**Unmanned rope-climbing brush washer for glass facades**

**Who needs it**
- An integrator equips one office tower that has flat glass and a roof rig. It needs a washer that works without people on the facade.

**Goals**
- Wash at least 850 m² of glass an hour, over 50 m of travel.
- Carry 40 kg: hanging hose and cable, and detergent.
- Stay on the glass in wind of 5 m/s. Nothing may be fixed to the facade.
- Touch the glass only with soft or rolling parts. Brush pressure must be settable on site with hand tools.
- A broken rope or hoist must not drop it. Recovery must need nobody beside it.

**Limits**
- Dry mass: 220 kg at most.
- Length: 2.7 m at most, for the parking bay.
- It rolls to its bay through a 0.9 m door.
- Outdoors: 5 to 30 °C, sun, splashed detergent.
- Guard hard moving parts to ISO 13857.

**What the site gives**
- Roof rig with two rope hooks, each for 3.5 kN in normal lifting. The rig shifts sideways and has a recovery winch.
- At the ground: a 400 V three-phase 16 A socket, and water at 10 bar. Use at most 12 l/min.

**Making and cost**
- 20 machines a year.
- Build cost: 18,000 euros at most.
- The maker is a steel fabricator with two welders and no budget for moulds or press tools.

**Design reasoning**

**What hangs on the rope**

1. **Loads.** At the brief's limits, 220 + 40 = 260 kg, or 2.55 kN. About 0.12 kN of rope brings the hook to 2.67 kN. A limiter stops climbing at 3 kN, below the hook's 3.5 kN. For an arrested fall I take three times the weight, 7.7 kN, until a drop test gives a better figure.

2. **Brush length and climbing speed.** At 8.8 m/min, 850 m²/h needs 850 / 60 / 8.8 = 1.61 m of brush. One horizontal brush with 1.87 m of foam gives 990 m²/h. Two short brushes would leave a dirty stripe between them and need a second drive.

**Staying on the glass**

3. **Fans.** Setting the roof hooks 100 mm nearer the wall would press the machine on with only 2,550 × 0.1 / 50 = 5 N at the bottom of 50 m. Two 600 mm fans blow outward and give 35 N each at any height. A single fan of about 710 mm could give the same thrust, but it would take the middle, where the cabinet hangs under the hoist. The fan axes are at 500 mm and the brush axis at 475 mm, so the thrust that the brush takes hardly tips the machine.

4. **Brush depth.** Two 200 mm rubber wheels set the distance. Their arms slide under the base rail when the U-bolts are loosened, which sets the foam 20 to 45 mm deep. A welded stop ends the travel at 45 mm. There the frame is 55 mm off the glass.

**Climbing 50 m**

5. **Traction, not a drum.** A drum of 160 mm pitch diameter needs 100 turns for 50 m. At 8 mm a turn the rope would wander 0.8 m and tip the machine. A V-grooved sheave keeps the rope in one place. Its 160 mm is 20 rope diameters.

6. **Grip.** The rope wraps the sheave by 255 degrees and leaves under a sprung roller. The spring gives 520 N, and the lever makes that 520 × 150 / 55 = 1.4 kN. Traction with a worn rope is estimated at 4.3 kN, still to be tested.

7. **Hoist torque.** Full load asks 2,550 N × 0.08 m = 204 N m. The 0.75 kW motor through an 80:1 worm gives 5.1 × 80 × 0.63 = 257 N m, and the reducer is rated 285 N m. The motor's 8 N m brake faces 204 / 80 = 2.6 N m. The handwheel would turn bare behind the motor, so a cover of rolled 1.5 mm sheet is screwed over it. Its 120 holes of 8 mm leave the motor's fan 60 cm², about twice the 31 cm² of the gap in front of the handwheel. It comes off only for winding, with the power off.

8. **Load into the frame.** The hoist is bolted to a 60 x 30 x 3 tube across two cross tubes. The rope is off centre, so one cross tube takes 2.0 kN of the 3 kN. Taken as simply supported, this 30 x 30 x 2 tube sees 196 N m on 1,820 mm³, about 110 MPa against a yield of 235.

9. **Second rope.** An overspeed arrester rated for 500 kg runs on its own rope, held straight by a 10 kg weight. Its 8 mm bracket is welded to the frame, so no arrest load passes through the hoist.

**Frame and skin at twenty a year**

10. **Steel tube.** An aluminium frame would be lighter, but the mass limit doesn't need it and the cost aim speaks against it. S235 square tube is sawn, drilled, welded and powder coated.

11. **Hood.** A one-piece moulded hood needs a mould, which the brief rules out. Instead, 4 mm ASA sheet is cut flat and bent hot into half an octagon. It comes in three lengths. A single 2.04 m length warmed by 25 K would move 2.2 mm at its end screws, and the 9 mm holes allow an M6 screw only 1.5 mm.

12. **Brush.** Twelve slit foam vanes are looped round rods on a 60 x 2 stainless tube. With the roller estimated at 20 kg, the tube sags about 0.85 mm (5WL³ / 384EI over 2.14 m). Shaft stubs pull out of its ends, so the roller leaves toward the wall. Between hood and bearings the stubs turn in fixed sleeves, welded to the bearing plates, and closed caps cover their ends. At the far bearing, grub screws would turn 13 mm behind a 7 mm slot, which needs 20 mm; a ring shuts it.

13. **Brush drive.** A 0.55 kW motor and a 10:1 worm give 3.75 × 10 × 0.86 = 32 N m at 140 rpm. If all the thrust rubs at the foam's tips, drag is about 70 × 0.5 × 0.2 = 7 N m. Bending the foam adds to that, and is to be measured.

**Power, water and a shut cabinet**

14. **Cabinet.** The switchgear sits between the fans. Both inverters stand in a window of its back wall, on a heat sink that lies outside in the shade.

15. **Lines.** Hose and supply cable hang by mesh grips from welded eyes, so no joint carries their weight. Cables leave through floor glands and loop below the base rail, where water drips off. Those that run along the rail lie behind it in lined clips.

16. **Water.** Six nozzles of 1.7 l/min take 10.2 l/min at 3 bar. Two pumps add detergent from 5 litre canisters.

**Making**
- Frame: sawn tube and laser-cut plate, MIG welded in a fixture, then coated.
- Cabinet and baskets: laser-cut sheet, folded and welded.
- Shafts, hubs, sheave and roller: turned. Sheave and roller are hardened against the rope.
- Rope guide: sintered PA12, because no drill follows its curved bore.
- Bought: motors, reducers, bearings, shaft caps, fans and guards, castors, arrester, load sensor, switchgear, pumps and valves.

**Assembly and service**
1. Weld and coat the frame. Fit clips, buffers, castors, wall wheels and baskets.
2. Slide in the hood from the wall side, then fit the spray bar.
3. Lay in the finished roller, bolt on the bearings, push the stubs in through them, snap in cap and ring, then add the gear motor and its cap.
4. Fit the water parts, arrester and tail pulley.
5. Build the hoist on its plate and bolt it to the frame.
6. Fit the fans, then the wired cabinet and its door.
7. Reeve the ropes, hang the machine, check its level and proof-load it.

The hoist cover comes off by four screws and carries nothing. One nut outside it releases the pinch spring for reeving.

**Check against the brief**
- 850 m²/h: to be tested with the rig. Brush width and speed give 990 while it travels, less the time for shifting sideways.
- 50 m travel: met. The end stop is clamped 52 m along the rope, and about 2 m of that stays at the machine.
- 40 kg payload: met by torque, 204 of 257 N m even at the mass limit. Traction with a worn rope is to be tested.
- Wind of 5 m/s: to be tested. It pushes about 0.61 × 25 × 3.2 m² = 49 N, against 70 N of thrust. Nothing is fixed to the facade.
- Soft or rolling contact: met when upright. The torque arm stays 51 mm off the glass. A swivel castor turned to the wall leaves its tyre 14 mm and its pedal 29 mm. Empty, the top may lean in about 1.5 degrees; rubber buffers stand ready, and this is to be tested.
- Brush pressure set on site: depth met, 20 to 45 mm when upright. The pressure this gives is to be tested.
- No fall: the second rope and arrester provide for it. The drop test is to be done, also for the shock on frame and hook. Before it, bracket, welds and frame are to be worked out at 7.7 kN. The hook's 3.5 kN is for normal lifting, so the rig's maker must confirm before that test that it bears 7.7 kN in an arrest, and before release any higher force that the test shows; if not, the second rope needs a shock absorber sized to the hook. The model has none.
- Recovery: only with the rig's winch, which lowers machine and ropes together. That is about 2.9 kN with both ropes and the weight; the rig's maker must confirm that the winch bears it. The hand release and handwheel serve only within reach.
- 220 kg dry: met on an estimate of 180 kg, to be weighed.
- 2.7 m length: met, 2.45 m over the bumpers.
- 0.9 m door: met, 0.73 m deep, and it rolls lengthwise.
- 5 to 30 °C in sun: to be tested. The cabinet's air is estimated at 52 °C, and its gear is taken for 55 °C. That thin margin stays open: data sheets must confirm the 55 °C, and if the air gets hotter, the door needs a sunshade, which isn't in the model.
- Splashed detergent: not shown. Coating, zinc, heat sink and hood are to be tested in it.
- ISO 13857: met at the fans, whose slots are 2π × 320 / 216 - 1.6 = 7.7 mm with the blades about 21 mm behind. Met at the handwheel, which would turn bare with the motor at 1,400 rpm: it lies 15 mm behind the cover's round 8 mm holes, which need 5 mm. Met at the brush's shaft, which would be bare at both ends and between hood and bearings: sleeves and ring leave gaps of 2 mm at most, with the moving parts at least 8 mm behind, where 2 mm are needed. The rest of the hoist, the tail pulley and the brush's discs at the hood's open side are to be assessed.
- Hook load of 3.5 kN: met in lifting, 2.67 kN. The limiter cuts out at 3.1 kN with rope, but on a snag the hoist runs on; that peak is to be worked out. If it passes 3.5 kN, the rope needs a spring buffer at its hook, which isn't in the model: the cut-out can't go below the full load of 2.55 kN.
- 16 A socket: met, about 6.5 A.
- Water: flow met, 10.2 l/min. At 50 m height about 9 of the 10 bar is needed, which is to be tested.
- 18,000 euros and 20 a year: not shown. Part prices and the two welders' hours are to be summed before release. The steel tube frame, bent hood and bought drives serve both.
- No moulds or press tools: met.

design.py (build123d, millimetres) builds the pieces and their assembly, and ends with product, the parts list, where each made piece names the folder of its shop programs. Its other words: bodies: what moves as one, the first standing still; joins: how the copies of a body hold; joints: a tree, each at 0 in the pose drawn; stops: copies that meet at the end of a range; couples: gears, screws, belts and cables; followers: pushed along until they touch; springs: their two ends; cables: drawn only; order: each copy with the way it comes from, and how far; show: about six seconds of the product at work; stands: false if it is held, hung or bolted down; mounted: what a wall, door or bench holds; beside: lies by the product; yearly: how many are made in a year; spec: the ratings, loads, sizes and flows of such a product; drives: what moves each axis; tools: tool points with their payload; unit: two parts of one bought reducer or screw. Part 1 of 7:

FILE: design.py
"""Rope-climbing facade washer: one long brush in a hood, pressed on the glass by two fans.

x points out from the glass, y runs along the wall, z counts from the underside of the castors.
"""
import math

from build123d import *


HANG = 400  # the castors hang this far above the ground
OUT, IN, FAR, NEAR, UP, DOWN = (1, 0, 0), (-1, 0, 0), (0, 1, 0), (0, -1, 0), (0, 0, 1), (0, 0, -1)
SIDES = (-1, 1)
RISING = (Align.CENTER, Align.CENTER, Align.MIN)
FALLING = (Align.CENTER, Align.CENTER, Align.MAX)

# Stock and holes
TUBE, ARM_TUBE, TUBE_WALL, TUBE_CORNER = 30, 25, 2, 4  # square tube to EN 10219
HALF_TUBE = TUBE / 2
SHEET, DOOR_SHEET, STRIP, PLATE = 1.5, 2, 3, 5
CLEAR = {4: 4.5, 5: 5.5, 6: 6.6, 8: 9, 10: 11, 12: 13.5}  # ISO 273, medium
PITCH = {4: 0.7, 5: 0.8, 6: 1, 8: 1.25, 10: 1.5, 12: 1.75}
TAP_DRILL = {4: 3.3, 5: 4.2, 6: 5, 8: 6.8, 10: 8.5}
G14, G14_PITCH, G14_DRILL = 13.157, 1.337, 11.8  # pipe thread G1/4, ISO 228
VENT = 4  # in every tube that welding shuts
LEAD_IN = 1
BOLT_SLEEVE_D, BOLT_SLEEVE_THREAD, WELD_CHAMFER = 16, 22, 2
DRILL_POINT = 118

# Frame
POST_X, END_Y = 340, 1035
INNER_POST_Y, OUTER_POST_Y, UPRIGHT_Y = 435, 885, 160
POST_YS = (-OUTER_POST_Y, -INNER_POST_Y, INNER_POST_Y, OUTER_POST_Y)
BASE_Z, LOW_RAIL_Z, HIGH_RAIL_Z, MID_RAIL_Z, TOP_RAIL_Z = 170, 240, 710, 750, 925
BASE_TOP, FRONT_X, BACK_X = BASE_Z + HALF_TUBE, POST_X + HALF_TUBE, POST_X - HALF_TUBE
RAIL_END = END_Y - HALF_TUBE
BEAM_LENGTH, END_POST_LENGTH, TOP_ARM_LENGTH = 510, 575, 265
GUSSET_LEG = 150
BUMPER_Z, BUMPER_ARM_LENGTH, BUMPER_HOLE, BUMPER_HOLE_PITCH, BUMPER_HOLES = 345, 215, 8, 25, 8
BUMPER_CAP_T, FAN_CAP_T = 10, 6  # a full diameter of thread
BUMPER_Y = OUTER_POST_Y + HALF_TUBE + BUMPER_ARM_LENGTH + BUMPER_CAP_T
MAST_FOOT_Y, MAST_RISE, MAST_ANGLE = 135, 180, 45
MAST_TOP_Z = TOP_RAIL_Z + HALF_TUBE + MAST_RISE
BUFFER, BUFFER_SINK, BUFFER_SEAT = (25, 21, 12), 11, 4  # rubber buffers on the end posts: foot, tip, height
RIVET_NUT, RIVET_NUT_FLANGE = (7, 10), (10, 1)  # M5: across and long

# Castors, 125 x 37 with the standard plate
CASTOR_XS, SWIVEL_XS = (30, 448), (45, 448)  # the swivel castor's sweep stays 14 off the glass
CASTOR_D, CASTOR_W, CASTOR_H, CASTOR_RIM, CASTOR_HUB, CASTOR_AXLE = 125, 37, 150, 88, 41, 10
CASTOR_PLATE, CASTOR_HOLES, CASTOR_T = (100, 85), (80, 60), 2.5
CASTOR_AXLE_Z = CASTOR_D / 2 - CASTOR_H
CASTOR_TRAIL, CASTOR_RACE, CASTOR_RACE_H = 38, 64, 11
CASTOR_RIVET_CIRCLE, CASTOR_RIVETS, CASTOR_RIVET = 65, 4, 6
PEDAL_PIVOT, PEDAL_PIN, PEDAL_REACH, PEDAL_SHOE, PEDAL_T, PEDAL_TURN = (14, -25), 5, 72, 29, 4, 12  # it leads the wheel, inside the wheel's own sweep

# Wall wheels; sliding their arms under the base rail sets how deep the brush is pressed in
WALL_WHEEL_YS, WALL_WHEEL_X, WALL_WHEEL_Z = (-630, 830), 30, 115
WHEEL_ARM_Z, WHEEL_ARM_LENGTH = BASE_Z - TUBE, 390
YOKE_X, YOKE_LENGTH = 155, 59
CHEEK_WIDTH, WHEEL_SLEEVE_D, WHEEL_SLEEVE_BORE = 44, 19.9, 12.5
U_BOLT_SPAN, U_BOLT_LEG, U_BOLT_THREAD, CLAMP_PLATE, CLAMP_T = 40, 80, 40, 70, 8
WHEEL_STOP = (28, 20)  # it meets the base rail at the deepest setting, which keeps the frame 55 off the glass

# Brush, all but its bearings
BRUSH_X, BRUSH_Z = 85, 475
CORE_D, CORE_WALL, CORE_END = 60, 2, 960
RIMS, RIM_PITCH, RIM_D, END_RIM_D, END_RIM_T = 12, 171, 96, 128, 6
END_RIM_Y = (RIMS - 1) * RIM_PITCH / 2 - END_RIM_T / 2  # inner face
RIM_YS = [(i - (RIMS - 1) / 2) * RIM_PITCH for i in range(1, RIMS - 1)]
VANES, ROD_D, ROD_WALL, ROD_PLAY, ROD_END_PLAY = 12, 8, 1, 0.5, 1
FOAM, VANE_LEG, VANE_SPREAD = 4, 162, 8
ROD_CIRCLE = CORE_D + 2 * FOAM + ROD_D  # each rod holds its fold down on the tube
FINGERS_A_BAY, SLIT, FINGER_ROOT, WINDOW_WIDTH = 6, 3, 40, 8
WINDOW_DEPTH = (RIM_D - ROD_CIRCLE) / 2  # both legs bear on each rim
DISC_D, DISC_T, DISC_SCREW_CIRCLE, DISC_SCREWS = 220, 8, 110, 4  # the discs stay off the glass at the deepest setting
HUB_SPIGOT, HUB_FLANGE, HUB_COLLAR_D, HUB_COLLAR, WELD_PLAY, TUBE_PLAY = 20, 4, 45, 45, 0.1, 0.4  # the last on raw tube
STUB_D, STUB_PLAY, STUB_START, CROSS_BOLT_Y, CROSS_HOLE = 25, 0.03, 950, 985, 8.2
BEARING_PLATE, BEARING_PLATE_LAP, BEARING_PLATE_HOLE = 100, 23, 40
BRUSH_SLEEVE = (45, 41, 28)  # outside, bore, length; it ends 2 off the hood
BEARING_Y = END_Y + HALF_TUBE + PLATE
KEYS, KEY_RISE = {25: (8, 7, 4), 35: (10, 8, 5)}, 3.3  # DIN 6885 by shaft: width, height, seat
WHEEL_KEY, HOIST_KEY, SHEAVE_KEY = 50, 80, 40
END_THREAD = 22

# Hood: half an octagon round the brush, drawn out to the wall rails
HOOD_T, HOOD_BEND, HOOD_APOTHEM, HOOD_FACET = 4, 6, 220, 100
HOOD_JOINT_Y, HOOD_GAP, HOOD_HOLE = 637.5, 3, 9  # gaps and holes let the plastic grow in the sun
HOOD_MIDDLE_SCREWS, HOOD_END_SCREWS = (-570, -190, 190, 570), (-130, 130)
HOOD_END_LENGTH = RAIL_END - HOOD_JOINT_Y - HOOD_GAP / 2
HOOD_END_Y = RAIL_END - HOOD_END_LENGTH / 2
HOOD_SCREW_YS = sorted([*HOOD_MIDDLE_SCREWS, *[s * HOOD_END_Y + y for s in SIDES for y in HOOD_END_SCREWS]])
HOOD_STUB_HOLE = 30
LUG_OUTLINE, LUG_SCREW = ((15, 545), (80, 695), (15, 745)), (42, 670)  # x, z

# Worm reducers: centres, width, hollow shaft, bore, wheel housing, worm housing, flange, bolt circle, its screws, spigot, output flange
BRUSH_GEAR = dict(centres=50, width=85, hollow=92, bore=25, below=60, above=84, flange=80, circle=85, screw=8, spigot=70, stand=0, ratio=10)
HOIST_GEAR = dict(centres=90, width=130, hollow=140, bore=35, below=103, above=135, flange=129.5, circle=130, screw=10, spigot=110, stand=24, ratio=80)
GEAR_FLANGE_T, GEAR_TAP_DEPTH, GEAR_SPIGOT_H, WORM_R = 10, 14, 2.5, 12
TORQUE_RING_D, TORQUE_EYE_D, TORQUE_RISE = 110, 38, 130
TORQUE_PIN_D, TORQUE_PIN_LENGTH, RUBBER_BUSH_D, RUBBER_BUSH_BORE, RUBBER_BUSH_L = 16, 54, 28, 15.5, 12
RUBBER_BUSH_HOLE = 27
DRIVE_CAP_RIM, DRIVE_CAP_CUP = (50, 5), (28, 16)  # radius and height of each

# Fans; their own z counts from the motor's face
FAN_Y, FAN_Z, FAN_FACE_X = 660, 500, 487
FAN_POST = (OUTER_POST_Y - INNER_POST_Y) / 2
FAN_MOTOR_D, FAN_MOTOR_L, FAN_TAIL_D, FAN_TAIL_L, FAN_MOTOR_CIRCLE, FAN_MOTOR_TAP = 125, 115, 96, 62, 100, 14
FAN_SHAFT_D, FAN_SHOULDER_D, FAN_KEY, FAN_HUB_Z, FAN_HUB_D, FAN_HUB_L = 14, 20, 5, 40, 90, 40
BLADES, BLADE_T = 3, 4
BLADE_SECTIONS = ((38, 44, 40), (110, 150, 25), (190, 230, 16), (250, 220, 13), (285, 135, 12), (299, 40, 12))  # radius, chord, pitch angle
GUARD_R, GUARD_BENDS, GUARD_WIRE, GUARD_WIRES, GUARD_HUB_R, GUARD_EYE_R = 320, (38, 30), 1.6, 216, 62, 22  # ISO 13857: slots under 8, and the blades 20 behind them
GUARD_RIM_Z, GUARD_RIM_R, GUARD_RIM_T, GUARD_FRONT_Z, GUARD_DOME, GUARD_RINGS, BADGE_D = 72, 325, 2, 116, 6, (150, 270), 110
BADGE_T, BADGE_RINGS, BADGE_BEAD = 2, (28, 48), 3
FAN_ARM_Z = 254  # above and below the fan's axis
FAN_ARM_LENGTH = FAN_FACE_X + GUARD_RIM_Z - FAN_CAP_T - FRONT_X
STRUT_WIDTH, STRUT_TAB, STRUT_END, STRUT_FOOT_Z, STRUT_HOLE, STRUT_HOLE_PITCH, STRUT_HOLES = 40, 22, 16, 180, 20, 32, 6
FAN_BOLT = FAN_MOTOR_CIRCLE / 2 * math.cos(math.radians(45))
STRUT_RUN, STRUT_DROP = math.hypot(FAN_POST - FAN_BOLT, STRUT_FOOT_Z - FAN_BOLT), FAN_FACE_X - FRONT_X

# Cabinet; places on it are (y, height above its middle)
CABINET_W, CABINET_H, CABINET_Z, CABINET_DEPTH, BOX_DEPTH = 400, 480, 400, 135, 119
CABINET_RIM, DOOR_DEPTH, CORNER_GAP = 21, 13.5, 0.2
CABINET_FLOOR_Z = CABINET_Z - CABINET_H / 2
CABINET_BOLT_RISE, BONDED_SEAL = 195, (8, 14, 1)
GEAR_PLATE, SPANNER_ROOM, SPACER_D, SPACER_H = (344, 424), 14, 14, 7  # it leaves the cabinet's own bolts free
PLATE_STUDS = [(s * y, rise) for y, rise in ((120, 202), (150, -160)) for s in SIDES]  # the gear plate hangs on them
PLATE_STUD_L, STUD_FLANGE_D, STUD_FLANGE_T = 25, 12, 1
GEAR_PLATE_X = FRONT_X + SHEET + STUD_FLANGE_T + SPACER_H + PLATE  # its face
DIN_RAILS, DIN_SCREW_END = ((0, 150, 310), (0, 30, 310), (-90, -110, 120)), 20  # y of the middle, height, length
DIN_W, DIN_H, DIN_TROUGH, DIN_T = 35, 7.5, 27, 1  # top-hat rail to EN 60715
HOOK_T, HOOK_L, HOOK_BARB = 1.2, 20, 0.6  # feet of the switchgear
EARTH_SCREWS, DOOR_STUD, STUD_L = ((160, -10), (160, 70), (160, -80)), (110, -20), 12
WALL_STUD, BACK_STUD, FRAME_STUD_Z = (385, 420), (110, 585), 485  # x, z and y, z
LOCK_WASHER, LUG_T, LUG_L = (5.3, 10, 0.6), 0.8, 20
TIE_BASE, TIE_LOOP, TIE_LIFT, DOOR_TIE, WALL_TIE = 20, 12, 10, (160, -25), (430, 340)  # the wall's is at x, z
GASKET_W, GASKET_FREE, GASKET_INSET = 15, 15, 4  # the shut door leaves it 12
HINGE_RISE, HINGE_X, DOOR_OPEN = 150, 470, 132  # as far as the far fan's guard
KNUCKLE_D, KNUCKLE_L, HINGE_LEAF, HINGE_STAND = 10, 25, (16, 2), 6
HINGE_PIN, HINGE_PIN_HEAD, HINGE_PIN_THREAD, HINGE_PLAY = 6, 4.5, 10, 0.2  # a shoulder screw M5, whose head keeps the door from lifting
LOCKS, STOP_BUTTON, RESET_BUTTON, LAMPS = ((-152, 135), (-152, -135)), (105, 100), (155, 70), ((-88, 25), (-42, 25))
BUTTON_HOLE, LAMP_HOLE, GLAND_HOLE, PANEL_PLAY = 22.3, 8.2, 20.2, 0.2
STOP_PLATE_D, STOP_PLATE_T = 60, 1
GLANDS = [(400, y) for y in (-170, -138, -106, -74, -42, -10)] + [(440, 6), (440, 38), (400, 64), (440, -122), (440, 160)]  # x, y; the last takes the supply
ANTENNA, ANTENNA_D, ANTENNA_L, ANTENNA_THREAD = (388, 22), 10, 90, 10
# Switchgear: rail, y of the middle, width, height, depth, terminals a side
SWITCHGEAR = {
    "Isolator": (0, 114, 72, 85, 68, 4),
    "Phase relay": (0, 63.5, 22.5, 85, 68, 3),
    "Load limiter": (0, 28, 45, 85, 68, 6),
    "Tilt switch": (0, -15, 36, 85, 58, 3),
    "Radio receiver": (0, -53, 36, 90, 60, 4),
    "Power supply": (0, -108, 70, 85, 58, 4),
    "Safety relay": (1, -143.5, 22.5, 90, 72, 4),
    "Controller": (1, -88.5, 86, 90, 60, 16),
    "Reversing contactor": (1, 0.5, 90, 77, 72, 6),
    "First contactor": (1, 69, 45, 77, 72, 4),
    "Second contactor": (1, 115, 45, 77, 72, 4),
    "Terminal row": (2, -115, 70, 60, 46, 16),
    "Overload relay": (2, -55, 45, 70, 72, 4),
}
# The inverters stand in a window of the back wall, on a heat sink outside it, in the shade between the uprights
INVERTER, INVERTER_FOOT, INVERTER_HOLES = (66, 120, 80), (146, 4), (50, 133)  # the cold plate's length and thickness
SINK_Y, INVERTER_PITCH, INVERTER_RISE = 52, 78, -108
INVERTER_YS = {"Fan inverter": SINK_Y - INVERTER_PITCH / 2, "Brush inverter": SINK_Y + INVERTER_PITCH / 2}
SINK_WINDOW, SINK_RIM, SINK_L, SINK_BASE = (150, 152), 15, 250, 10
SINK_W, SINK_FOOT = SINK_WINDOW[0] + 2 * SINK_RIM, -SINK_WINDOW[1] / 2 - SINK_RIM  # its lower end, from the window's middle
FINS, FIN_H, FIN_ROOT, FIN_TIP = 18, 18, 2.5, 1.5
SINK_THREAD, SINK_DRILLED, SINK_GASKET_T, SINK_GAP = 7.2, 8.3, 3, 2  # blind holes keep it tight; the sponge gasket is squeezed by a third

# Baskets for the detergent
BASKET_Y, BASKET_Z, BASKET_W, BASKET_H, BASKET_DEPTH = 265, 738, 290, 202, 135
LATTICE_PITCH, LATTICE_WINDOW, LATTICE_CORNER, LATTICE_ROWS = 47, 35, 4, 4
BASKET_BOLT_Y, BASKET_VENT_Y, BASKET_VENT = LATTICE_PITCH, 90, (14, 24)
BASKET_BOLT_YS = [s * BASKET_Y + t * BASKET_BOLT_Y for s in SIDES for t in SIDES]
CANISTER = (112, 210, 260)
CANISTER_PLAY, CANISTER_CAP_D, CANISTER_CAP_H = 2, 50, 28
PUMP_Y, PUMP_CASE, PUMP_HEAD_D, PUMP_HEAD_H = 150, (50, 85, 55), 44, 34
PUMP_Z = BASKET_Z + BASKET_H / 2 - LATTICE_PITCH / 2

# Water
PIPE_D, PIPE_WALL, CLIP_LINER, CLIP_T = 22, 2, 2, 0.8
CLIPS = {22: (21, 9, 299), 20: (20, 8, 298), 12: (16, 6, 288), 10: (15, 5, 284)}  # P-clips: screw offset, straight rubber, wrap
CLIP_W, CLIP_WIDE, CLIP_BEND, CLIP_TAIL, CLIP_LEGS = 15, 17.4, 1.5, 7.5, 1.8
PIPE_LIFT = PIPE_D / 2 + CLIP_LINER + CLIP_T
SPRAY_X, SPRAY_END, NOZZLE_YS, SPRAY_INLET_Y = 100, 900, (-800, -480, -160, 160, 480, 800), 380
SPRAY_Z, CLIP_SCREW_X = HIGH_RAIL_Z + HALF_TUBE + PIPE_LIFT, SPRAY_X + CLIPS[PIPE_D][0]
RISER_Y, RISER_FOOT_Z, RISER_LENGTH, VALVE_Z, RISER_OUTLET_Z = -305, 130, 410, 280, 505
RISER_X = FRONT_X + PIPE_LIFT
BRACKET_Z, BRACKET_LENGTH = RISER_OUTLET_Z - 18, 135  # the outlet's socket stands on this clip
SOCKET_D, SOCKET_L, SOCKET_SPIGOT, SOCKET_HOLE, SOCKET_THREAD, SOCKET_DRILLED, SOCKET_BORE = 17.9, 20, 3, 12, 14.5, 17.5, 8
LINK_HOSE, SUPPLY_HOSE, HOSE_BAND_T, HOSE_SQUEEZE = (16, 10, 23), (20, 13, 19), 0.8, 0.3  # outside, bore, length on the barb
SUPPLY_D, HOSE_D, SUPPLY_CLIP_Y, HOSE_CLIP_Y = 12, SUPPLY_HOSE[0], -222, -256
REGULATOR_X, REGULATOR_Y, REGULATOR, REGULATOR_BONNET, KNOB_RISE = 320, 354, (60, 92, 55), (44, 35), 133
REGULATOR_PLATE, REGULATOR_SCREWS = (80, 140), (36, 32)

# Hose and supply cable hang by mesh grips from two eyes on the base rail, and lie slack above them
LINE_EYE_W, LINE_EYE_L, LINE_EYE_T = 30, 40, 8
HOSE_EYE, SUPPLY_EYE, GRIP_SLANT = (-262, 115), (-238, 130), 50  # y, z; from the vertical
GRIP_START, GRIP_END, GRIP_STAND, GRIP_MESH, GRIP_EYE = 50, 155, 14, 1.5, (20, 3)

# Hoist. Its own x runs along the wall, y up from the sheave's axis, z outward from the rope
ROPE_X, ROPE_Y, ROPE_D, SHEAVE_Z = 240, 58, 8, 900  # it hangs level within 2 degrees from the ground to 50 m
SHEAVE_PITCH_R, SHEAVE_D, SHEAVE_W, SHEAVE_HUB_D, SHEAVE_HUB_OUT = 80, 172, 18, 56, 18  # 20 rope diameters, and no tighter or reverse bend under load
GROOVE_ANGLE, GROOVE_ROOT_D = 22, 146
SHEAVE_Y = ROPE_Y - SHEAVE_PITCH_R
HOIST_GAP, HOIST_PLATE_T = 48, 8
HOIST_BACK = -HOIST_GAP / 2 - HOIST_PLATE_T
HOIST_GEAR_Z = HOIST_BACK - HOIST_GEAR["stand"] - HOIST_GEAR["width"] / 2
WHEEL_FACE = HOIST_GEAR_Z + HOIST_GEAR["hollow"] / 2
SHEAVE_SEAT = WHEEL_FACE + HOIST_GEAR["stand"]
SHAFT_HEAD_D, SHAFT_HEAD_T, SHAFT_SPACER_D, SHAFT_SPACER_BORE = 44, 5, 48, 35.2
HOIST_EDGE, HOIST_CORNER = 118, 6
HOIST_OUTLINE = ((HOIST_EDGE, -170), (HOIST_EDGE, 300), (40, 300), (34, 170), (-162, 118), (-134, 10), (-88, -95), (-75, -170))
COVER_OUTLINE = ((92, -95), (92, 48), (69, 48), (69, 146), (46, 146), (40, 168), (-161, 117), (-134, 12), (-85, -95))
BEARER_H, BEARER_WALL, BEARER_SLEEVE_D = 60, 3, 18
BEARER_Z = HIGH_RAIL_Z + HALF_TUBE + BEARER_H / 2
BEARER_END = UPRIGHT_Y + HALF_TUBE
HOIST_BOLTS = [(x, -140) for x in (-55, -5, 45, 95)]  # a driver reaches them over the spray bar

# The rope wraps the sheave by 255 degrees and leaves it under a roller on a sprung lever
ROLLER_R, ROLLER_COVE, ROLLER_RIM, ROLLER_HUB_D, ROLLER_W, PINCH_ANGLE = 28, (5, 1), 7, 32, 36, 105  # the cove's radius and depth
ROLLER_AT = Vector(SHEAVE_PITCH_R + ROPE_D / 2 + ROLLER_R, 0).rotate(Axis.Z, PINCH_ANGLE)
LEVER_SHORT, LEVER_LONG, LEVER_W, LEVER_PLAY, LEVER_SLOPE = 55, 150, 32, 0.5, PINCH_ANGLE + 90
LEVER_DROP, LEVER_LIFT = 4.5, 4  # the roller can follow by 4.3; a rope worn to 7.4 takes 1.9 of that, and tolerances 0.8
LEVER = Pos(ROLLER_AT) * Rot(0, 0, LEVER_SLOPE) * Pos(-LEVER_SHORT, 0)  # its y points to the sheave
SLEEVE_D, PIVOT_HOLE, SLEEVE_BORE, PIN_D, PIN_END_D, PIN_PRESS = 16, 16.2, 8.5, 15.95, 12, 0.05
POST_THREAD, POST_HOLE, ANCHOR_THREAD, ANCHOR_DRILLED = 16, 8.4, 14, 16.5
ANCHOR_D, SPRING_PIN_D, SPRING_PIN_HOLE, ROD_LENGTH, ROD_SUNK = 20, 24, 15.5, 190, 8
ANCHOR_OFF = LEVER_LONG * math.sin(math.radians(LEVER_DROP)) + (LEVER_W + ANCHOR_D) / 2  # the anchor is the lever's stop too
PIVOT_AT, ANCHOR_AT = LEVER.position, (LEVER * Pos(LEVER_LONG, ANCHOR_OFF)).position
HOIST_POSTS = [(PIVOT_AT.X, PIVOT_AT.Y), (-70, -75), (70, -75)]
COVER_SCREWS = [*HOIST_POSTS, (ANCHOR_AT.X, ANCHOR_AT.Y)]
# One nut outside the cover lets the spring off for reeving; wound down tight on a distance sleeve, it always gives the same length
SPRING_WIRE, SPRING_D, SPRING_COILS, SPRING_FREE, SPRING_FITTED = 4.5, 32, 10, 101, 75  # 520 N, which makes 1.4 kN at the roller
SEAT_T, SEAT_SPIGOT, SEAT_BORE = 3, (22, 6), 17
SPRING_SLEEVE_D, SPRING_SLEEVE_WALL, SPOT_FACE_D, SPOT_FACE_DEPTH, THICK_WASHER = 12, 1.5, 14, 2, (8.4, 23, 4)
SPRING_SLEEVE_L = ANCHOR_OFF - ANCHOR_D / 2 + SPOT_FACE_DEPTH + SPRING_PIN_D / 2 + 2 * SEAT_T + SPRING_FITTED

# Skirts and guide leave the rope no way out of its groove, and lead its tip round
SKIRT_W, SKIRT_GAP, SKIRT_LEG, SKIRT_END, SKIRT_HOLE = HOIST_GAP - 1, 2, 48, 122, 38
SKIRT_R, SKIRT_WRAP = SHEAVE_D / 2 + SKIRT_GAP, 360 - SKIRT_END
UPPER_SKIRT = ((-22, 19), (-22, -36), (178, -36), (178, 60), (148, 105))  # along and across the lever
EXIT = Rot(0, 0, PINCH_ANGLE - 90)  # its x runs along the rope as that leaves the sheave
GUIDE_FOOT, GUIDE_TOP, GUIDE_NOSE, GUIDE_BOSS = 50, 145, (28, 80, 92), (70, 60)  # the nose from, to and its top; the boss from x, its height
GUIDE_BORE, GUIDE_FUNNEL, GUIDE_MOUTH = 10, 16, 13
STRIPPER_T, STRIPPER_PLAY, STRIPPER_SLOT_PLAY, STRIPPER_SPACER_D = 4, 1, 0.3, 11  # it stands so far off the groove's root
STRIPPER_TIP, STRIPPER_RAMP_END, STRIPPER_TOP, STRIPPER_FOOT = (14, 74.5), 28, 75.5, 44  # along and across the leaving rope
STRIPPER_BACK, STRIPPER_HOLES = (80, (91, 57), 87), ((70, 67), (82, 53))  # its back at the top, at its farthest and at the foot
STRIPPER_SCREWS = [tuple((EXIT * Pos(at)).position)[:2] for at in STRIPPER_HOLES]
OUTLET_KNEE, OUTLET_TURN, OUTLET_BEND_R, OUTLET_RUN = 56, 15, 200, 100  # the tail passes in front of the loaded rope
OUTLET = EXIT * Pos(OUTLET_KNEE, SHEAVE_PITCH_R) * Rot(0, -OUTLET_TURN, 0)
TRACK_ROLLER, TRACK_HUB, TRACK_PIN = (16, 11), (8, 12, 12), (5, 22)  # NATR5: across and wide; its race, side discs and width; its pin
KNEE_ROLLER = (EXIT * Pos(OUTLET_KNEE - OUTLET_BEND_R * math.tan(math.radians(OUTLET_TURN / 2)), SHEAVE_PITCH_R, OUTLET_BEND_R) * Rot(0, -OUTLET_TURN / 2, 0)
               * Pos(0, 0, (ROPE_D + TRACK_ROLLER[0]) / 2 - OUTLET_BEND_R) * Rot(-90, 0, 0))  # inside the knee, where the tail's weight pulls the rope
GUIDE_SCREWS, GUIDE_SLEEVE, GUIDE_SINK = ((102, 66), (102, 131)), (12, 8.5, 20), 18

# Load sensor and limit switches
SENSOR_AT, SENSOR, SENSOR_SCREWS = (SHEAVE_PITCH_R, 215), (60, 130, HOIST_GAP), ((61, 170), (61, 235))
SWITCHES_AT, SWITCH, SWITCH_SCREWS = ((62, 280), (100, 260)), (30, 60, 30), ((-10, -18), (10, -18))  # top limit, and final limit
SWITCH_PLUNGER, SWITCH_STROKE, OVERRUN = 50, 40, 35  # the hoist runs on so far at most, when only the final limit stops it
BOTTOM_SWITCH_OFF, SWITCH_PLATE, SWITCH_PLATE_RISE = 34, (40, 40, 6), 10  # beside the tail
CLIMB, LIFT, STRIKER_D, STRIKER_T, FERRULE_D, FERRULE_L = 480, 50000, 170, 4, 18, 44  # both ropes are 55 m long
END_STOP_D, END_STOP_CLAMP = 90, (30, 50)  # it is clamped on the tail 52 m from the eye, or where the drop ends
STRIKER_Z = SHEAVE_Z + SWITCHES_AT[0][1] + SWITCH[1] / 2 + SWITCH_PLUNGER + CLIMB
HOOK_Z = STRIKER_Z + STRIKER_T

# Cables loop under the base rail. Behind it they rise, or run along it in screwed clips on welded lugs
LANE_X, LOOP_Z, OVER_BEAM_Z, MOTOR_CABLE_D, BUNDLE_D = 315, 100, 215, 10, 20
CABLE_LUG, CABLE_LUG_Z, CABLE_SCREW_X = (60, 20, 6), 175, 288  # its top
BUNDLE_CLIP_YS, CABLE_CLIP_YS = (106, 240, 400, 540), (-540, -370, -190, 730, 920)

# The arrester has its own bracket on the frame; its rope runs straight down to a weight
ARRESTER, ARRESTER_ROPE, ARRESTER_Z = (90, 150, 34), 36, 847  # the rope passes so far off its middle
ARRESTER_SCREWS = [(x, s * 50) for x in (-30, 16) for s in SIDES]
ARRESTER_X, ARRESTER_Y, ARRESTER_BRACKET_T = LANE_X - ARRESTER_ROPE, UPRIGHT_Y - 10, 8
SAFETY_ROPE = (LANE_X, ARRESTER_Y - ARRESTER[2] / 2)
WEIGHT_D, WEIGHT_H, WEIGHT_Z = 200, 44, 27 - HANG  # the parked machine's cables stay 24 over it

# A pulley turns the hoist rope's tail down. It and the safety rope hang plumb in straight tubes, past hood and cables
TAIL_TUBE_D, TAIL_TUBE_WALL, TAIL_FOOT_Z = 16, 1.5, 130
TAIL_LUG_W, TAIL_LUG_L, TAIL_BUSH_L, TAIL_BUSH_LIP, TAIL_TUBE_L, ROPE_TUBE_L = 24, 38, 12, 3, 795, 625
PULLEY_PITCH_R, PULLEY_D, PULLEY_W, PULLEY_GROOVE, PULLEY_HUB = 64, 140, 18, 9, (18, 20)  # 16 rope diameters, for 120 N at most
PULLEY_BAND_R, PULLEY_BAND_LEG = PULLEY_D / 2 + SKIRT_GAP, 25
PULLEY_BRACKET_R, PULLEY_BRACKET_ENDS, PULLEY_BRACKET_TOE = 76, (-45, 125), 15
TAIL_REACH = (LANE_X - ROPE_X) / math.sin(math.radians(OUTLET_TURN))  # from the outlet's knee to the corner over the tube
TAIL_CORNER, TAIL_RISE = (OUTLET * Pos(TAIL_REACH, 0)).position, math.degrees(math.asin(OUTLET.x_axis.direction.Y))
TAIL_Y, PULLEY_WRAP = SHEAVE_Y + TAIL_CORNER.X, 90 + TAIL_RISE
PULLEY_Z = SHEAVE_Z + TAIL_CORNER.Y - PULLEY_PITCH_R * math.tan(math.radians(PULLEY_WRAP / 2))

# On the ground
RCD_AT, RCD, TRANSMITTER_AT, TRANSMITTER = (440, 400, 35 - HANG), (90, 70, 180), (670, 300, -HANG), (70, 180, 40)
PLUG_AT, COUPLING_AT, END_STOP_AT = (440, 700, 33 - HANG), (520, 440, 25 - HANG), (LANE_X, 480, END_STOP_D / 2 - HANG)

# Screws, nuts and washers. Screws in tapped holes go in with medium thread-locker, pipe threads with sealant;
# the M6 bolts that hold hood, baskets and clips through bare tube are drawn up to 3 N m.
HEX_HEAD = {5: (8, 3.5), 6: (10, 4), 8: (13, 5.3), 10: (16, 6.4), 12: (18, 7.5)}  # ISO 4017: flats, height
CAP_HEAD = {4: (7, 4, 3), 5: (8.5, 5, 4), 6: (10, 6, 5), 8: (13, 8, 6), 10: (16, 10, 8)}  # ISO 4762: diameter, height, key
BUTTON_HEAD = {4: (7.6, 2.2, 2.5), 5: (9.5, 2.75, 3), 6: (10.5, 3.3, 4), 8: (14, 4.4, 5)}  # ISO 7380
LOCK_NUT = {6: (5.2, 7), 8: (6.8, 9.2), 10: (8.4, 11.4), 12: (10.8, 14.4)}  # ISO 7040: hexagon, overall
WELD_NUT = {6: (10, 5), 8: (14, 6.5), 10: (17, 8)}  # DIN 928: flats, height
WASHER = {4: (4.3, 9, 0.8), 5: (5.3, 10, 1), 6: (6.4, 12, 1.6), 8: (8.4, 16, 1.6), 10: (10.5, 20, 2)}  # ISO 7089: bore, outside, thickness
WIDE_WASHER = {5: (5.3, 20, 1.2), 6: (6.4, 18, 1.6), 8: (8.4, 30, 1.5), 10: (10.5, 50, 3)}
SCREW_TIP, GRUB_LENGTH, GRUB_TURNS = 0.6, 6, (-100, 20)

# Induction motor, IEC 80 B14
IEC_MOTOR_P = 120  # flange diameter
IEC_MOTOR_LA = 12  # flange thickness
IEC_MOTOR_BOLTS = 100  # bolt circle M, four holes at 45 degrees
IEC_MOTOR_HOLE = 6  # thread of the holes in B14, clear hole in B5
IEC_MOTOR_N = 80  # spigot diameter j6
IEC_MOTOR_T = 3  # spigot height
IEC_MOTOR_NECK = 120  # diameter behind the flange
IEC_MOTOR_D = 19  # shaft diameter
IEC_MOTOR_E = 40  # shaft length from the flange's face
IEC_MOTOR_F = 6  # key width
IEC_MOTOR_GA = 21.5  # shaft's underside to the key's top
IEC_MOTOR_KEY = 30  # key length
IEC_MOTOR_TAP = 6  # centre thread in the shaft's end
IEC_MOTOR_AC = 156  # housing diameter over the fins
IEC_MOTOR_LB = 237  # length behind the flange's face
IEC_MOTOR_AD = 124  # axis to the top of the terminal box
IEC_MOTOR_BOX = 98  # terminal box width and length

# The hoist motor's own spring-applied brake, under its cowl
SPRING_BRAKE_OD = 103  # coil body's diameter
SPRING_BRAKE_L = 49.8  # length from the mounting face
SPRING_BRAKE_PCD = 90  # circle of the three mounting screws
SPRING_BRAKE_HOLE = 5.3  # hole for a mounting screw
SPRING_BRAKE_SLEEVE = 9  # diameter of the spacer sleeves round the screws
SPRING_BRAKE_FLANGE = 7  # thickness of the steel flange on z = 0; 0 if the disc rubs on the machine's own face
SPRING_BRAKE_DISC = 7  # friction disc's thickness
SPRING_BRAKE_PLATE = 6  # armature plate's thickness
SPRING_BRAKE_GAP = 0.2  # air gap when braked
SPRING_BRAKE_BORE = 19  # hub's bore, H7
SPRING_BRAKE_KEY = 6  # keyway's width
SPRING_BRAKE_KH = 2.8  # keyway's depth in the hub
SPRING_BRAKE_HUB = 30  # hub's outer diameter
SPRING_BRAKE_HL = 20  # hub's length
BRAKE_ROOM, BRAKE_SEAL = 60, (4, 20, 1.5)  # it lengthens the motor so much; the seal's start, width, thickness
RELEASE_Z, RELEASE_YOKE, RELEASE_PIN, RELEASE_REACH, RELEASE_TURN = 36, (54, 4, 10), 8, 120, 10  # the yoke's radius, thickness, width
HANDWHEEL_D, HANDWHEEL_H, HANDWHEEL_GAP, HANDWHEEL_HEX = 125, 16, 8, (17, 12)
BAND_LAP, BAND_REACH, BAND_SCREW_Z = 24, 46, 15  # the handwheel's cover, counted from the cowl's back
AIR_HOLE, AIR_HOLES, AIR_ROWS = 8, 40, (8, 22, 36)  # ISO 13857: round holes up to 8, and the handwheel 15 behind them

# Bearing unit UCF205
FLANGE_BEARING_UNIT_A = 95  # side of the flange
FLANGE_BEARING_UNIT_W = 68  # hub diameter at the flange
FLANGE_BEARING_UNIT_E = 70  # bolt spacing
FLANGE_BEARING_UNIT_HOLE = 12  # bolt hole
FLANGE_BEARING_UNIT_G = 14  # flange thickness
FLANGE_BEARING_UNIT_HUB = 27  # height of the housing
FLANGE_BEARING_UNIT_I = 16  # height of the bearing's middle
FLANGE_BEARING_UNIT_BORE = 25  # shaft diameter
FLANGE_BEARING_UNIT_SEAT = 52  # ball seat of the insert
FLANGE_BEARING_UNIT_B = 34.1  # inner ring's length
FLANGE_BEARING_UNIT_SHORT = 14.3  # inner ring from the middle to its short end
FLANGE_BEARING_UNIT_BO = 17  # insert's outer ring width
FLANGE_BEARING_UNIT_RIM = 33.7  # inner ring's outside
FLANGE_BEARING_UNIT_GRUB = 6  # two grub screws, 120 degrees apart
FLANGE_BEARING_UNIT_KEY = 3  # hexagon key for them
FLANGE_BEARING_UNIT_END = 5  # grub screws from the long end
FLANGE_BEARING_UNIT_COVER, FLANGE_BEARING_UNIT_SINK = 56, 3  # seat for a cover in the housing's mouth
BEARING_COVER_WALL, BEARING_CAP_L, BEARING_RING_L = 2.5, 20, 11  # the ring ends 2 off the reducer

# Sintered bush
SINTERED_BUSH_BORE = 16  # shaft diameter
SINTERED_BUSH_OD = 22  # outside diameter
SINTERED_BUSH_PRESS = 0.04  # it is sold to r7, for a seat of H7
SINTERED_BUSH_L = 25  # length
SINTERED_BUSH_CH = 0.4  # chamfers

# Stem castor
STEM_CASTOR_D = 75  # wheel diameter
STEM_CASTOR_W = 25  # tread width
STEM_CASTOR_H = 100  # height from the floor to the head's top
STEM_CASTOR_OFF = 30  # axle's distance from the swivel axis
STEM_CASTOR_HEAD = 44  # swivel head diameter
STEM_CASTOR_CUP = 5  # height of the head's fixed cup
STEM_CASTOR_T = 2.5  # sheet thickness of the fork
STEM_CASTOR_KING = 12  # diameter of the king pin
STEM_CASTOR_STEM = 10  # stem diameter, 0 for a bolt hole
STEM_CASTOR_STEML = 25  # stem length above the head, 0 for a bolt hole
STEM_CASTOR_PITCH = 1.5  # thread pitch, 0 for a plain stem or a bolt hole
STEM_CASTOR_HOLE = 0  # bolt hole through the head, 0 for a stem
STEM_CASTOR_HUB = 29  # room between the fork's legs, the hub's length
STEM_CASTOR_AXLE = 8  # axle diameter
STEM_CASTOR_BRAKE = 0  # 1 with a brake pedal, 0 without
STEM_CASTOR_REACH = 67.5  # farthest reach behind the swivel axis: the wheel or the pedal

# Wall wheel
WHEEL_D = 200  # diameter over the tread
WHEEL_W = 50  # tread width
WHEEL_HUB = 58  # hub length, between the fork's cheeks
WHEEL_BORE = 20  # bore for the axle
WHEEL_ROLLERS = 12  # rollers, 0 for a plain bush
WHEEL_SEAT = 30  # bearing's outside diameter
WHEEL_BOSS = 43  # hub diameter
WHEEL_RIM = 158  # diameter under the tread
WHEEL_WALL = 5.0  # thickness of web, ribs and rim
WHEEL_RIBS = 8  # ribs a side

# Cam lock
CAM_LOCK_D = 19  # barrel's thread
CAM_LOCK_FLAT = 16  # barrel across its two flats
CAM_LOCK_L = 16  # barrel length under the head
CAM_LOCK_HEAD = 23  # head diameter
CAM_LOCK_HEADH = 2.5  # head height
CAM_LOCK_PLUG = 13  # plug diameter
CAM_LOCK_AF = 22  # nut across flats
CAM_LOCK_NUT = 3  # nut thickness
CAM_LOCK_DOOR = 2  # door thickness that the nut is drawn for
CAM_LOCK_CAM = 35  # cam length from the plug's axis
CAM_LOCK_CAMW = 16  # cam width
CAM_LOCK_CAMT = 2  # cam thickness
CAM_LOCK_RAMP, CAM_LOCK_LAND = 3.5, 3  # rise of the cam's ramps, and the flat between them
CAM_LOCK_SCREW = 8  # cam screw's head, across flats
CAM_LOCK_KEYW = 7.5  # key blade width
CAM_LOCK_KEYL = 16  # key blade length in the plug

# Stop button
EMERGENCY_STOP_D = 22  # threaded body in the hole
EMERGENCY_STOP_COLLAR = 29.5  # collar diameter
EMERGENCY_STOP_COLLAR_H = 11  # collar height
EMERGENCY_STOP_HEAD = 40  # mushroom head diameter
EMERGENCY_STOP_HEAD_H = 19  # head height
EMERGENCY_STOP_RISE = 39  # head's top above the panel, without a key
EMERGENCY_STOP_TRAVEL = 5  # travel to the latch
EMERGENCY_STOP_KEY_D = 0  # lock barrel in the head, 0 for twist release
EMERGENCY_STOP_PANEL = 2  # panel thickness that it is drawn for
EMERGENCY_STOP_MAX_PANEL = 5  # thickest panel
EMERGENCY_STOP_NUT = 29  # fixing ring diameter
EMERGENCY_STOP_NUT_H = 6  # fixing ring height
EMERGENCY_STOP_DEEP = 47  # depth behind the panel's front, without solder tabs
EMERGENCY_STOP_BLOCK_W = 10  # width of one contact block
EMERGENCY_STOP_BLOCK_L = 38  # length of the contact blocks
EMERGENCY_STOP_BLOCKS = 2  # contact blocks side by side
EMERGENCY_STOP_SCREW = 5.5  # head of a terminal screw, turned from behind (0: solder tabs)
EMERGENCY_STOP_TERM_W = 0  # solder tab's width (0: screw terminals)
EMERGENCY_STOP_TERM_T = 0  # solder tab's thickness
EMERGENCY_STOP_TERM_L = 0  # solder tab's length

# Reset button
INDUSTRIAL_PUSH_BUTTON_BEZEL = 29.5  # bezel diameter
INDUSTRIAL_PUSH_BUTTON_BEZEL_H = 11  # bezel height
INDUSTRIAL_PUSH_BUTTON_THREAD = 22  # barrel thread, major diameter
INDUSTRIAL_PUSH_BUTTON_BUTTON = 22.5  # button diameter
INDUSTRIAL_PUSH_BUTTON_RAISE = 0  # button's top above the bezel
INDUSTRIAL_PUSH_BUTTON_TRAVEL = 4  # button travel
INDUSTRIAL_PUSH_BUTTON_PANEL = 2  # panel thickness for which the nut is drawn
INDUSTRIAL_PUSH_BUTTON_BLOCKS = [-10]  # x of each contact block's middle
INDUSTRIAL_PUSH_BUTTON_BLOCK_L = 40  # contact block length, along y
INDUSTRIAL_PUSH_BUTTON_DEPTH = 52  # depth behind the panel's front

# Lamp
PILOT_LAMP_D = 8  # barrel's thread
PILOT_LAMP_HEAD = 10  # bezel diameter
PILOT_LAMP_HEADH = 1.5  # bezel height
PILOT_LAMP_LENS = 5  # lens diameter
PILOT_LAMP_DOME = 1  # lens stands above the bezel by
PILOT_LAMP_BARREL = 18  # barrel length behind the bezel
PILOT_LAMP_AF = 10  # nut across flats
PILOT_LAMP_NUT = 2  # nut thickness
PILOT_LAMP_PANEL = 2  # panel thickness that the nut is drawn for
PILOT_LAMP_WIRE = 1.3  # lead diameter, over the insulation

# Cable gland M20
CABLE_GLAND_D = 20  # entry thread, major diameter
CABLE_GLAND_TL = 9  # length of the entry thread, from the hexagon
CABLE_GLAND_RING = 1  # sealing ring under the hexagon, squeezed
CABLE_GLAND_S = 25  # spanner size of body and dome nut
CABLE_GLAND_H = 27  # height above the panel, tightened
CABLE_GLAND_HEX = 6.5  # top of the body's hexagon above the panel
CABLE_GLAND_NECK = 21.2  # neck inside the dome nut
CABLE_GLAND_SEAL = 17.2  # outside of the seal
CABLE_GLAND_CMAX = 13  # thickest cable
CABLE_GLAND_NS = 26  # spanner size of the locknut
CABLE_GLAND_NT = 6  # thickness of the locknut
CABLE_GLAND_PANEL = 2  # panel between sealing ring and locknut, as drawn

# Pressure gauge
PRESSURE_GAUGE_D = 49  # outside diameter of the case
PRESSURE_GAUGE_DEPTH = 27.5  # depth of the case
PRESSURE_GAUGE_TD = 13.16  # thread diameter
PRESSURE_GAUGE_PITCH = 1.337  # thread pitch
PRESSURE_GAUGE_TL = 13  # length of the stud with its tip
PRESSURE_GAUGE_TIP = 2  # length of the tip that centres the washer
PRESSURE_GAUGE_TIPD = 5  # diameter of the tip
PRESSURE_GAUGE_SW = 14  # across the spanner flats
PRESSURE_GAUGE_C = 32  # height of the dial's middle above the thread's shoulder
PRESSURE_GAUGE_A = 10  # from the thread's axis to the back of the case
PRESSURE_GAUGE_REST = 135  # pointer at zero, anticlockwise from the top

# Hose barb
HOSE_FITTING_D = 13.157  # thread's major diameter
HOSE_FITTING_PITCH = 1.337  # thread pitch
HOSE_FITTING_L = 8  # thread length
HOSE_FITTING_HEX = 17  # hexagon across flats
HOSE_FITTING_HEX_H = 6  # hexagon height
HOSE_FITTING_HOSE = 10  # hose bore
HOSE_FITTING_BARB = 11.2  # diameter over the barbs
HOSE_FITTING_BARB_L = 24  # length of the tail above the hexagon
HOSE_FITTING_N = 4  # barbs
HOSE_FITTING_BORE = 7.5  # waterway
HOSE_FITTING_H = 38  # overall length

# Screw plug
SCREW_PLUG_D = 13.157  # thread's major diameter
SCREW_PLUG_PITCH = 1.337  # thread pitch
SCREW_PLUG_L = 12  # length under the collar
SCREW_PLUG_COLLAR = 18  # collar diameter
SCREW_PLUG_C = 3  # collar thickness
SCREW_PLUG_S = 6  # hexagon across flats, socket or head
SCREW_PLUG_SOCKET = 7  # socket depth, 0 with a hexagon head
SCREW_PLUG_HEAD = 0  # hexagon head's height above the collar, 0 with a socket

# Ball knob
BALL_KNOB_D = 40  # ball diameter
BALL_KNOB_H = 37  # height over the flat
BALL_KNOB_M = 10  # thread diameter
BALL_KNOB_DEPTH = 18  # usable thread depth, at least


def facing(at, z, x=None):
    """A place whose own z axis points along z."""
    return Location(Plane(origin=at, z_dir=z, x_dir=x))


def round_about(count, start=0):
    return [Rot(0, 0, start + 360 * i / count) for i in range(count)]


def corners(x, y):
    return [(s * x / 2, t * y / 2) for s in SIDES for t in SIDES]


def tube_section(w, h, wall=TUBE_WALL):
    with BuildSketch(Plane.YZ) as section:
        RectangleRounded(w, h, 2 * wall)
        RectangleRounded(w - 2 * wall, h - 2 * wall, wall, mode=Mode.SUBTRACT)
    return section.sketch


def square_tube(start, end, size=TUBE, vent=None):
    """Square tube along x; the vent goes through its -z wall."""
    with BuildPart() as tube:
        extrude(Pos(start, 0, 0) * tube_section(size, size), amount=end - start, dir=OUT)
        if vent is not None:
            with Locations((vent, 0, 0)):
                Cylinder(VENT / 2, size, align=FALLING, mode=Mode.SUBTRACT)
    return tube.part


def folded_band(points, thickness, radius, width):
    """Sheet that follows a mid-line in the xz plane, centred on y."""
    with BuildPart() as band:
        with BuildLine(Plane.XZ) as path:
            FilletPolyline(*points, radius=radius + thickness / 2)
        wire = path.wire()
        with BuildSketch(Plane(origin=wire @ 0, x_dir=FAR, z_dir=wire % 0)):
            Rectangle(width, thickness)
        sweep(path=wire)
    return band.part


def folded_pan(w, h, depth, sheet):
    """A pan of sheet on z = 0 with four sides folded up; the corners are welded."""
    bend = 2 * sheet
    with BuildPart() as pan:
        Box(w - 2 * bend, h - 2 * bend, sheet, align=RISING)
        for turn, across, along in ((0, w, h), (90, h, w), (180, w, h), (270, h, w)):
            side = across / 2 - sheet / 2
            add(folded_band([(across / 2 - 2 * bend, sheet / 2), (side, sheet / 2), (side, depth)], sheet, sheet, along - 2 * bend), rotation=(0, 0, turn))
            with Locations(Rot(0, 0, turn) * Pos(side, 0, bend + sheet)):
                Box(sheet, along - 2 * (sheet + CORNER_GAP), depth - bend - sheet, align=RISING)
    return pan.part


def turned(*profile):
    """A solid of revolution about z from (radius, z) corners."""
    with BuildPart() as solid:
        with BuildSketch(Plane.XZ):
            Polygon(*profile, align=None)
        revolve(axis=Axis.Z)
    return solid.part


def drilled(d, depth):
    """The room that a twist drill leaves, from z = 0 downward."""
    point = d / 2 / math.tan(math.radians(DRILL_POINT / 2))
    return turned((0, 0), (d / 2, 0), (d / 2, -depth), (0, -depth - point))


def hexagon(flats, low, high):
    """A hexagon with its corners turned off at both ends."""
    edge = 0.135 * flats / math.sqrt(3)
    with BuildPart() as prism:
        with BuildSketch(Plane.XY.offset(low)):
            RegularPolygon(flats / 2, 6, major_radius=False)
        extrude(amount=high - low)
        add(turned((0, low), (0.495 * flats, low), (0.63 * flats, low + edge), (0.63 * flats, high - edge), (0.495 * flats, high), (0, high)), mode=Mode.INTERSECT)
    return prism.part


def shank(d, length):
    return turned((0, 0), (d / 2, 0), (d / 2, SCREW_TIP - length), (d / 2 - SCREW_TIP, -length), (0, -length))


def key_socket(flats, top, depth):
    with BuildPart() as socket:
        with BuildSketch(Plane.XY.offset(top)):
            RegularPolygon(flats / 2, 6, major_radius=False)
        extrude(amount=-depth)
    return socket.part


def key_seat(shaft_d, middle, length):
    """The seat of a parallel key on the +y side of a shaft along z."""
    width, height, depth = KEYS[shaft_d]
    with BuildPart() as seat:
        with BuildSketch(Plane((0, shaft_d / 2 - depth, middle), x_dir=UP, z_dir=FAR)):
            SlotOverall(length, width)
        extrude(amount=height)
    return seat.part


# Frame: square tube, MIG welded, then powder coated


def make_castor_beam():
    with BuildPart() as beam:
        add(square_tube(0, BEAM_LENGTH))
    return beam.part


def make_castor_pad():
    with BuildPart() as pad:
        with BuildSketch():
            RectangleRounded(*CASTOR_PLATE, 8)
            with GridLocations(*CASTOR_HOLES, 2, 2):
                Circle(CLEAR[8] / 2, mode=Mode.SUBTRACT)
        extrude(amount=PLATE)
    return pad.part

def make_base_rail():
    with BuildPart() as rail:
        add(square_tube(-RAIL_END, RAIL_END))
        with Locations((SUPPLY_CLIP_Y - CLIPS[SUPPLY_D][0], 0, 0)):
            Hole(CLEAR[6] / 2)
        with Locations(*[Location((y, 0, 0), (90, 0, 0)) for y in (RISER_Y - CLIPS[PIPE_D][0], HOSE_CLIP_Y - CLIPS[HOSE_D][0])]):
            Hole(CLEAR[6] / 2)
    return rail.part


def make_end_post():
    with BuildPart() as post:
        add(square_tube(0, END_POST_LENGTH, vent=HALF_TUBE))
        with Locations(*[(z - BASE_TOP, 0, 0) for z in (LOW_RAIL_Z, HIGH_RAIL_Z)]):  # for the buffers' rivet nuts
            Cylinder(RIVET_NUT[0] / 2, TUBE, align=FALLING, mode=Mode.SUBTRACT)
    return post.part


def make_wall_rail():
    with BuildPart() as rail:
        add(square_tube(-RAIL_END, RAIL_END))
        with Locations(*[(y, 0, 0) for y in HOOD_SCREW_YS]):
            Hole(CLEAR[6] / 2)
    return rail.part


def make_post():
    with BuildPart() as post:
        add(square_tube(0, TOP_RAIL_Z - HALF_TUBE - BASE_TOP))
        with Locations(*[(FAN_Z + s * STRUT_FOOT_Z - BASE_TOP, 0, 0) for s in SIDES]):
            Hole(BOLT_SLEEVE_D / 2)
    return post.part


def make_cross_tube():
    with BuildPart() as tube:
        add(square_tube(0, POST_X - TUBE))
        with Locations((CLIP_SCREW_X - HALF_TUBE, 0, 0)):  # one screw holds the hood and a clip of the spray bar
            Hole(CLEAR[6] / 2)
    return tube.part


def make_upright():
    with BuildPart() as upright:
        add(square_tube(0, MID_RAIL_Z - HALF_TUBE - BASE_TOP))
        with Locations(*[(CABINET_Z + s * CABINET_BOLT_RISE - BASE_TOP, 0, 0) for s in SIDES]):
            Hole(BOLT_SLEEVE_D / 2)
    return upright.part


def make_mid_rail():
    with BuildPart() as rail:
        add(square_tube(HALF_TUBE - INNER_POST_Y, INNER_POST_Y - HALF_TUBE))
        with Locations(*[(y, 0, 0) for y in BASKET_BOLT_YS]):
            Hole(CLEAR[6] / 2)
    return rail.part


def make_top_rail():
    with BuildPart() as rail:
        add(square_tube(-OUTER_POST_Y - HALF_TUBE, OUTER_POST_Y + HALF_TUBE))
        with Locations(*[(y, 0, 0) for y in BASKET_BOLT_YS]):
            Hole(CLEAR[6] / 2)
    return rail.part


def make_top_arm():
    with BuildPart() as arm:
        add(square_tube(0, TOP_ARM_LENGTH))
    return arm.part


def make_gusset():
    with BuildPart() as gusset:
        with BuildSketch() as outline:
            Polygon((0, 0), (0, GUSSET_LEG), (-GUSSET_LEG, 0), align=None)
            fillet(outline.vertices(), STRIP)
        extrude(amount=STRIP)
    return gusset.part


def make_hood_lug():
    with BuildPart() as lug:
        with BuildSketch() as outline:
            Polygon(*[(x - LUG_SCREW[0], z - LUG_SCREW[1]) for x, z in LUG_OUTLINE], align=None)
            fillet(outline.vertices().sort_by(Axis.X)[-1], PLATE)
            fillet(outline.vertices().group_by(Axis.X)[0], 1)
            Circle(CLEAR[6] / 2, mode=Mode.SUBTRACT)
        extrude(amount=PLATE)
    return lug.part


def make_bearing_plate():
    reach = BRUSH_X - HALF_TUBE + BEARING_PLATE_LAP
    with BuildPart() as plate:
        with BuildSketch():
            with Locations((BEARING_PLATE / 2, 0)):
                RectangleRounded(reach + BEARING_PLATE / 2, BEARING_PLATE, 8, align=(Align.MAX, Align.CENTER))
            Circle(BEARING_PLATE_HOLE / 2, mode=Mode.SUBTRACT)
            with GridLocations(FLANGE_BEARING_UNIT_E, FLANGE_BEARING_UNIT_E, 2, 2):  # UCF205
                Circle(CLEAR[10] / 2, mode=Mode.SUBTRACT)
        extrude(amount=PLATE)
    return plate.part


def make_brush_sleeve():  # stands on the bearing plate, round the bare shaft
    with BuildPart() as part:
        add(sleeve(*BRUSH_SLEEVE))
    return part.part


def make_bumper_arm():
    with BuildPart() as arm:
        add(square_tube(0, BUMPER_ARM_LENGTH))
        with Locations((BUMPER_ARM_LENGTH / 2, 0, 0)):
            with GridLocations(BUMPER_HOLE_PITCH, 0, BUMPER_HOLES, 1):
                Hole(BUMPER_HOLE / 2)
    return arm.part


def end_cap(size, thread, thickness):
    with BuildPart() as cap:
        with BuildSketch():
            RectangleRounded(size, size, TUBE_CORNER)
            Circle(thread / 2, mode=Mode.SUBTRACT)
        extrude(amount=thickness)
    return cap.part


def make_bumper_cap():
    with BuildPart() as cap:
        add(end_cap(TUBE, STEM_CASTOR_STEM, BUMPER_CAP_T))
    return cap.part


def make_fan_arm():
    with BuildPart() as arm:
        add(square_tube(0, FAN_ARM_LENGTH, ARM_TUBE, vent=ARM_TUBE))
    return arm.part


def make_fan_arm_cap():
    with BuildPart() as cap:
        add(end_cap(ARM_TUBE, 6, FAN_CAP_T))
    return cap.part


def make_riser_bracket():
    with BuildPart() as bracket:
        add(square_tube(0, BRACKET_LENGTH))
        with Locations((RISER_Y - CLIPS[PIPE_D][0] + INNER_POST_Y - HALF_TUBE, 0, 0)):
            Hole(CLEAR[6] / 2)
    return bracket.part


MAST_LENGTH = MAST_RISE / math.sin(math.radians(MAST_ANGLE))


def make_mast():
    with BuildPart() as mast:
        add(square_tube(-TUBE, MAST_LENGTH + TUBE, vent=TUBE + HALF_TUBE))
        level = Vector(UP).rotate(Axis.Y, MAST_ANGLE)
        split(bisect_by=Plane((0, 0, 0), z_dir=level), keep=Keep.TOP)
        split(bisect_by=Plane((MAST_LENGTH, 0, 0), z_dir=level), keep=Keep.BOTTOM)
    return mast.part


REGULATOR_BOLTS = [(s * REGULATOR_SCREWS[0] / 2, REGULATOR_SCREWS[1]) for s in SIDES]


def make_regulator_plate():
    with BuildPart() as plate:
        with BuildSketch():
            RectangleRounded(*REGULATOR_PLATE, 8)
            with Locations(*REGULATOR_BOLTS):
                Circle(CLEAR[6] / 2, mode=Mode.SUBTRACT)
        extrude(amount=PLATE)
    return plate.part


def make_hoist_bearer():
    with BuildPart() as bearer:
        extrude(tube_section(BEARER_H, TUBE, BEARER_WALL), amount=BEARER_END, both=True)
        with Locations(*[(SHEAVE_Y + x, SHEAVE_Z + y - BEARER_Z, 0) for x, y in HOIST_BOLTS]):
            Hole(BEARER_SLEEVE_D / 2)
    return bearer.part


def make_bearer_sleeve():  # keeps a bolt from crushing the bearer
    with BuildPart() as part:
        add(sleeve(BEARER_SLEEVE_D - WELD_PLAY, CLEAR[10], TUBE, WELD_CHAMFER))  # the welds fill the chamfers and are dressed flush
    return part.part


def make_bolt_sleeve():  # tapped for the bolts of fans and cabinet
    with BuildPart() as part:
        add(sleeve(BOLT_SLEEVE_D - WELD_PLAY, TAP_DRILL[8], TUBE, WELD_CHAMFER))
        with Locations((0, 0, TUBE)):
            Cylinder(8 / 2, BOLT_SLEEVE_THREAD, align=FALLING, mode=Mode.SUBTRACT)
    return part.part


def rope_tube(length):
    with BuildPart() as tube:
        Cylinder(TAIL_TUBE_D / 2, length, align=RISING)
        Hole(TAIL_TUBE_D / 2 - TAIL_TUBE_WALL)
    return tube.part


def make_tail_tube():
    with BuildPart() as tube:
        add(rope_tube(TAIL_TUBE_L))
    return tube.part


def make_safety_rope_tube():  # shuts the taut rope in from under the base rail up to the arrester
    with BuildPart() as tube:
        add(rope_tube(ROPE_TUBE_L))
    return tube.part


def make_pulley_bracket():  # stands on the top rail; its origin lies on the pulley's axis
    (heel, toe), foot = PULLEY_BRACKET_ENDS, TOP_RAIL_Z + HALF_TUBE - PULLEY_Z
    with BuildPart() as bracket:
        with BuildSketch() as outline:
            Circle(PULLEY_BRACKET_R)
            Polygon((0, foot), (toe, foot), (toe, foot + PULLEY_BRACKET_TOE), (0, PULLEY_BRACKET_R), align=None)
            with Locations((heel, foot)):
                Rectangle(toe - heel, 2 * PULLEY_D, align=Align.MIN, mode=Mode.INTERSECT)
            fillet(outline.vertices().group_by(Axis.X)[0] + outline.vertices().group_by(Axis.X)[-1], STRIP)
            Circle(CLEAR[10] / 2, mode=Mode.SUBTRACT)
        extrude(amount=PLATE)
    return bracket.part


def rolled_band(radius, wrap, leg, width):
    """A strip that is rolled round the y axis, but for a straight leg at the rope's inlet."""
    middle = radius + DOOR_SHEET / 2
    with BuildPart() as band:
        with BuildLine(Plane.XZ) as path:
            Line((middle, leg), (middle, 0))
            CenterArc((0, 0), middle, 0, -wrap)
        with BuildSketch(Plane(origin=(middle, 0, leg), x_dir=FAR, z_dir=DOWN)):
            Rectangle(width, DOOR_SHEET)
        sweep(path=path.wire())
    return band.part


def make_pulley_band():  # keeps a slack tail in the pulley's groove, and leads its tip round
    with BuildPart() as band:
        add(rolled_band(PULLEY_BAND_R, PULLEY_WRAP, PULLEY_BAND_LEG, PULLEY_HUB[1]))
    return band.part
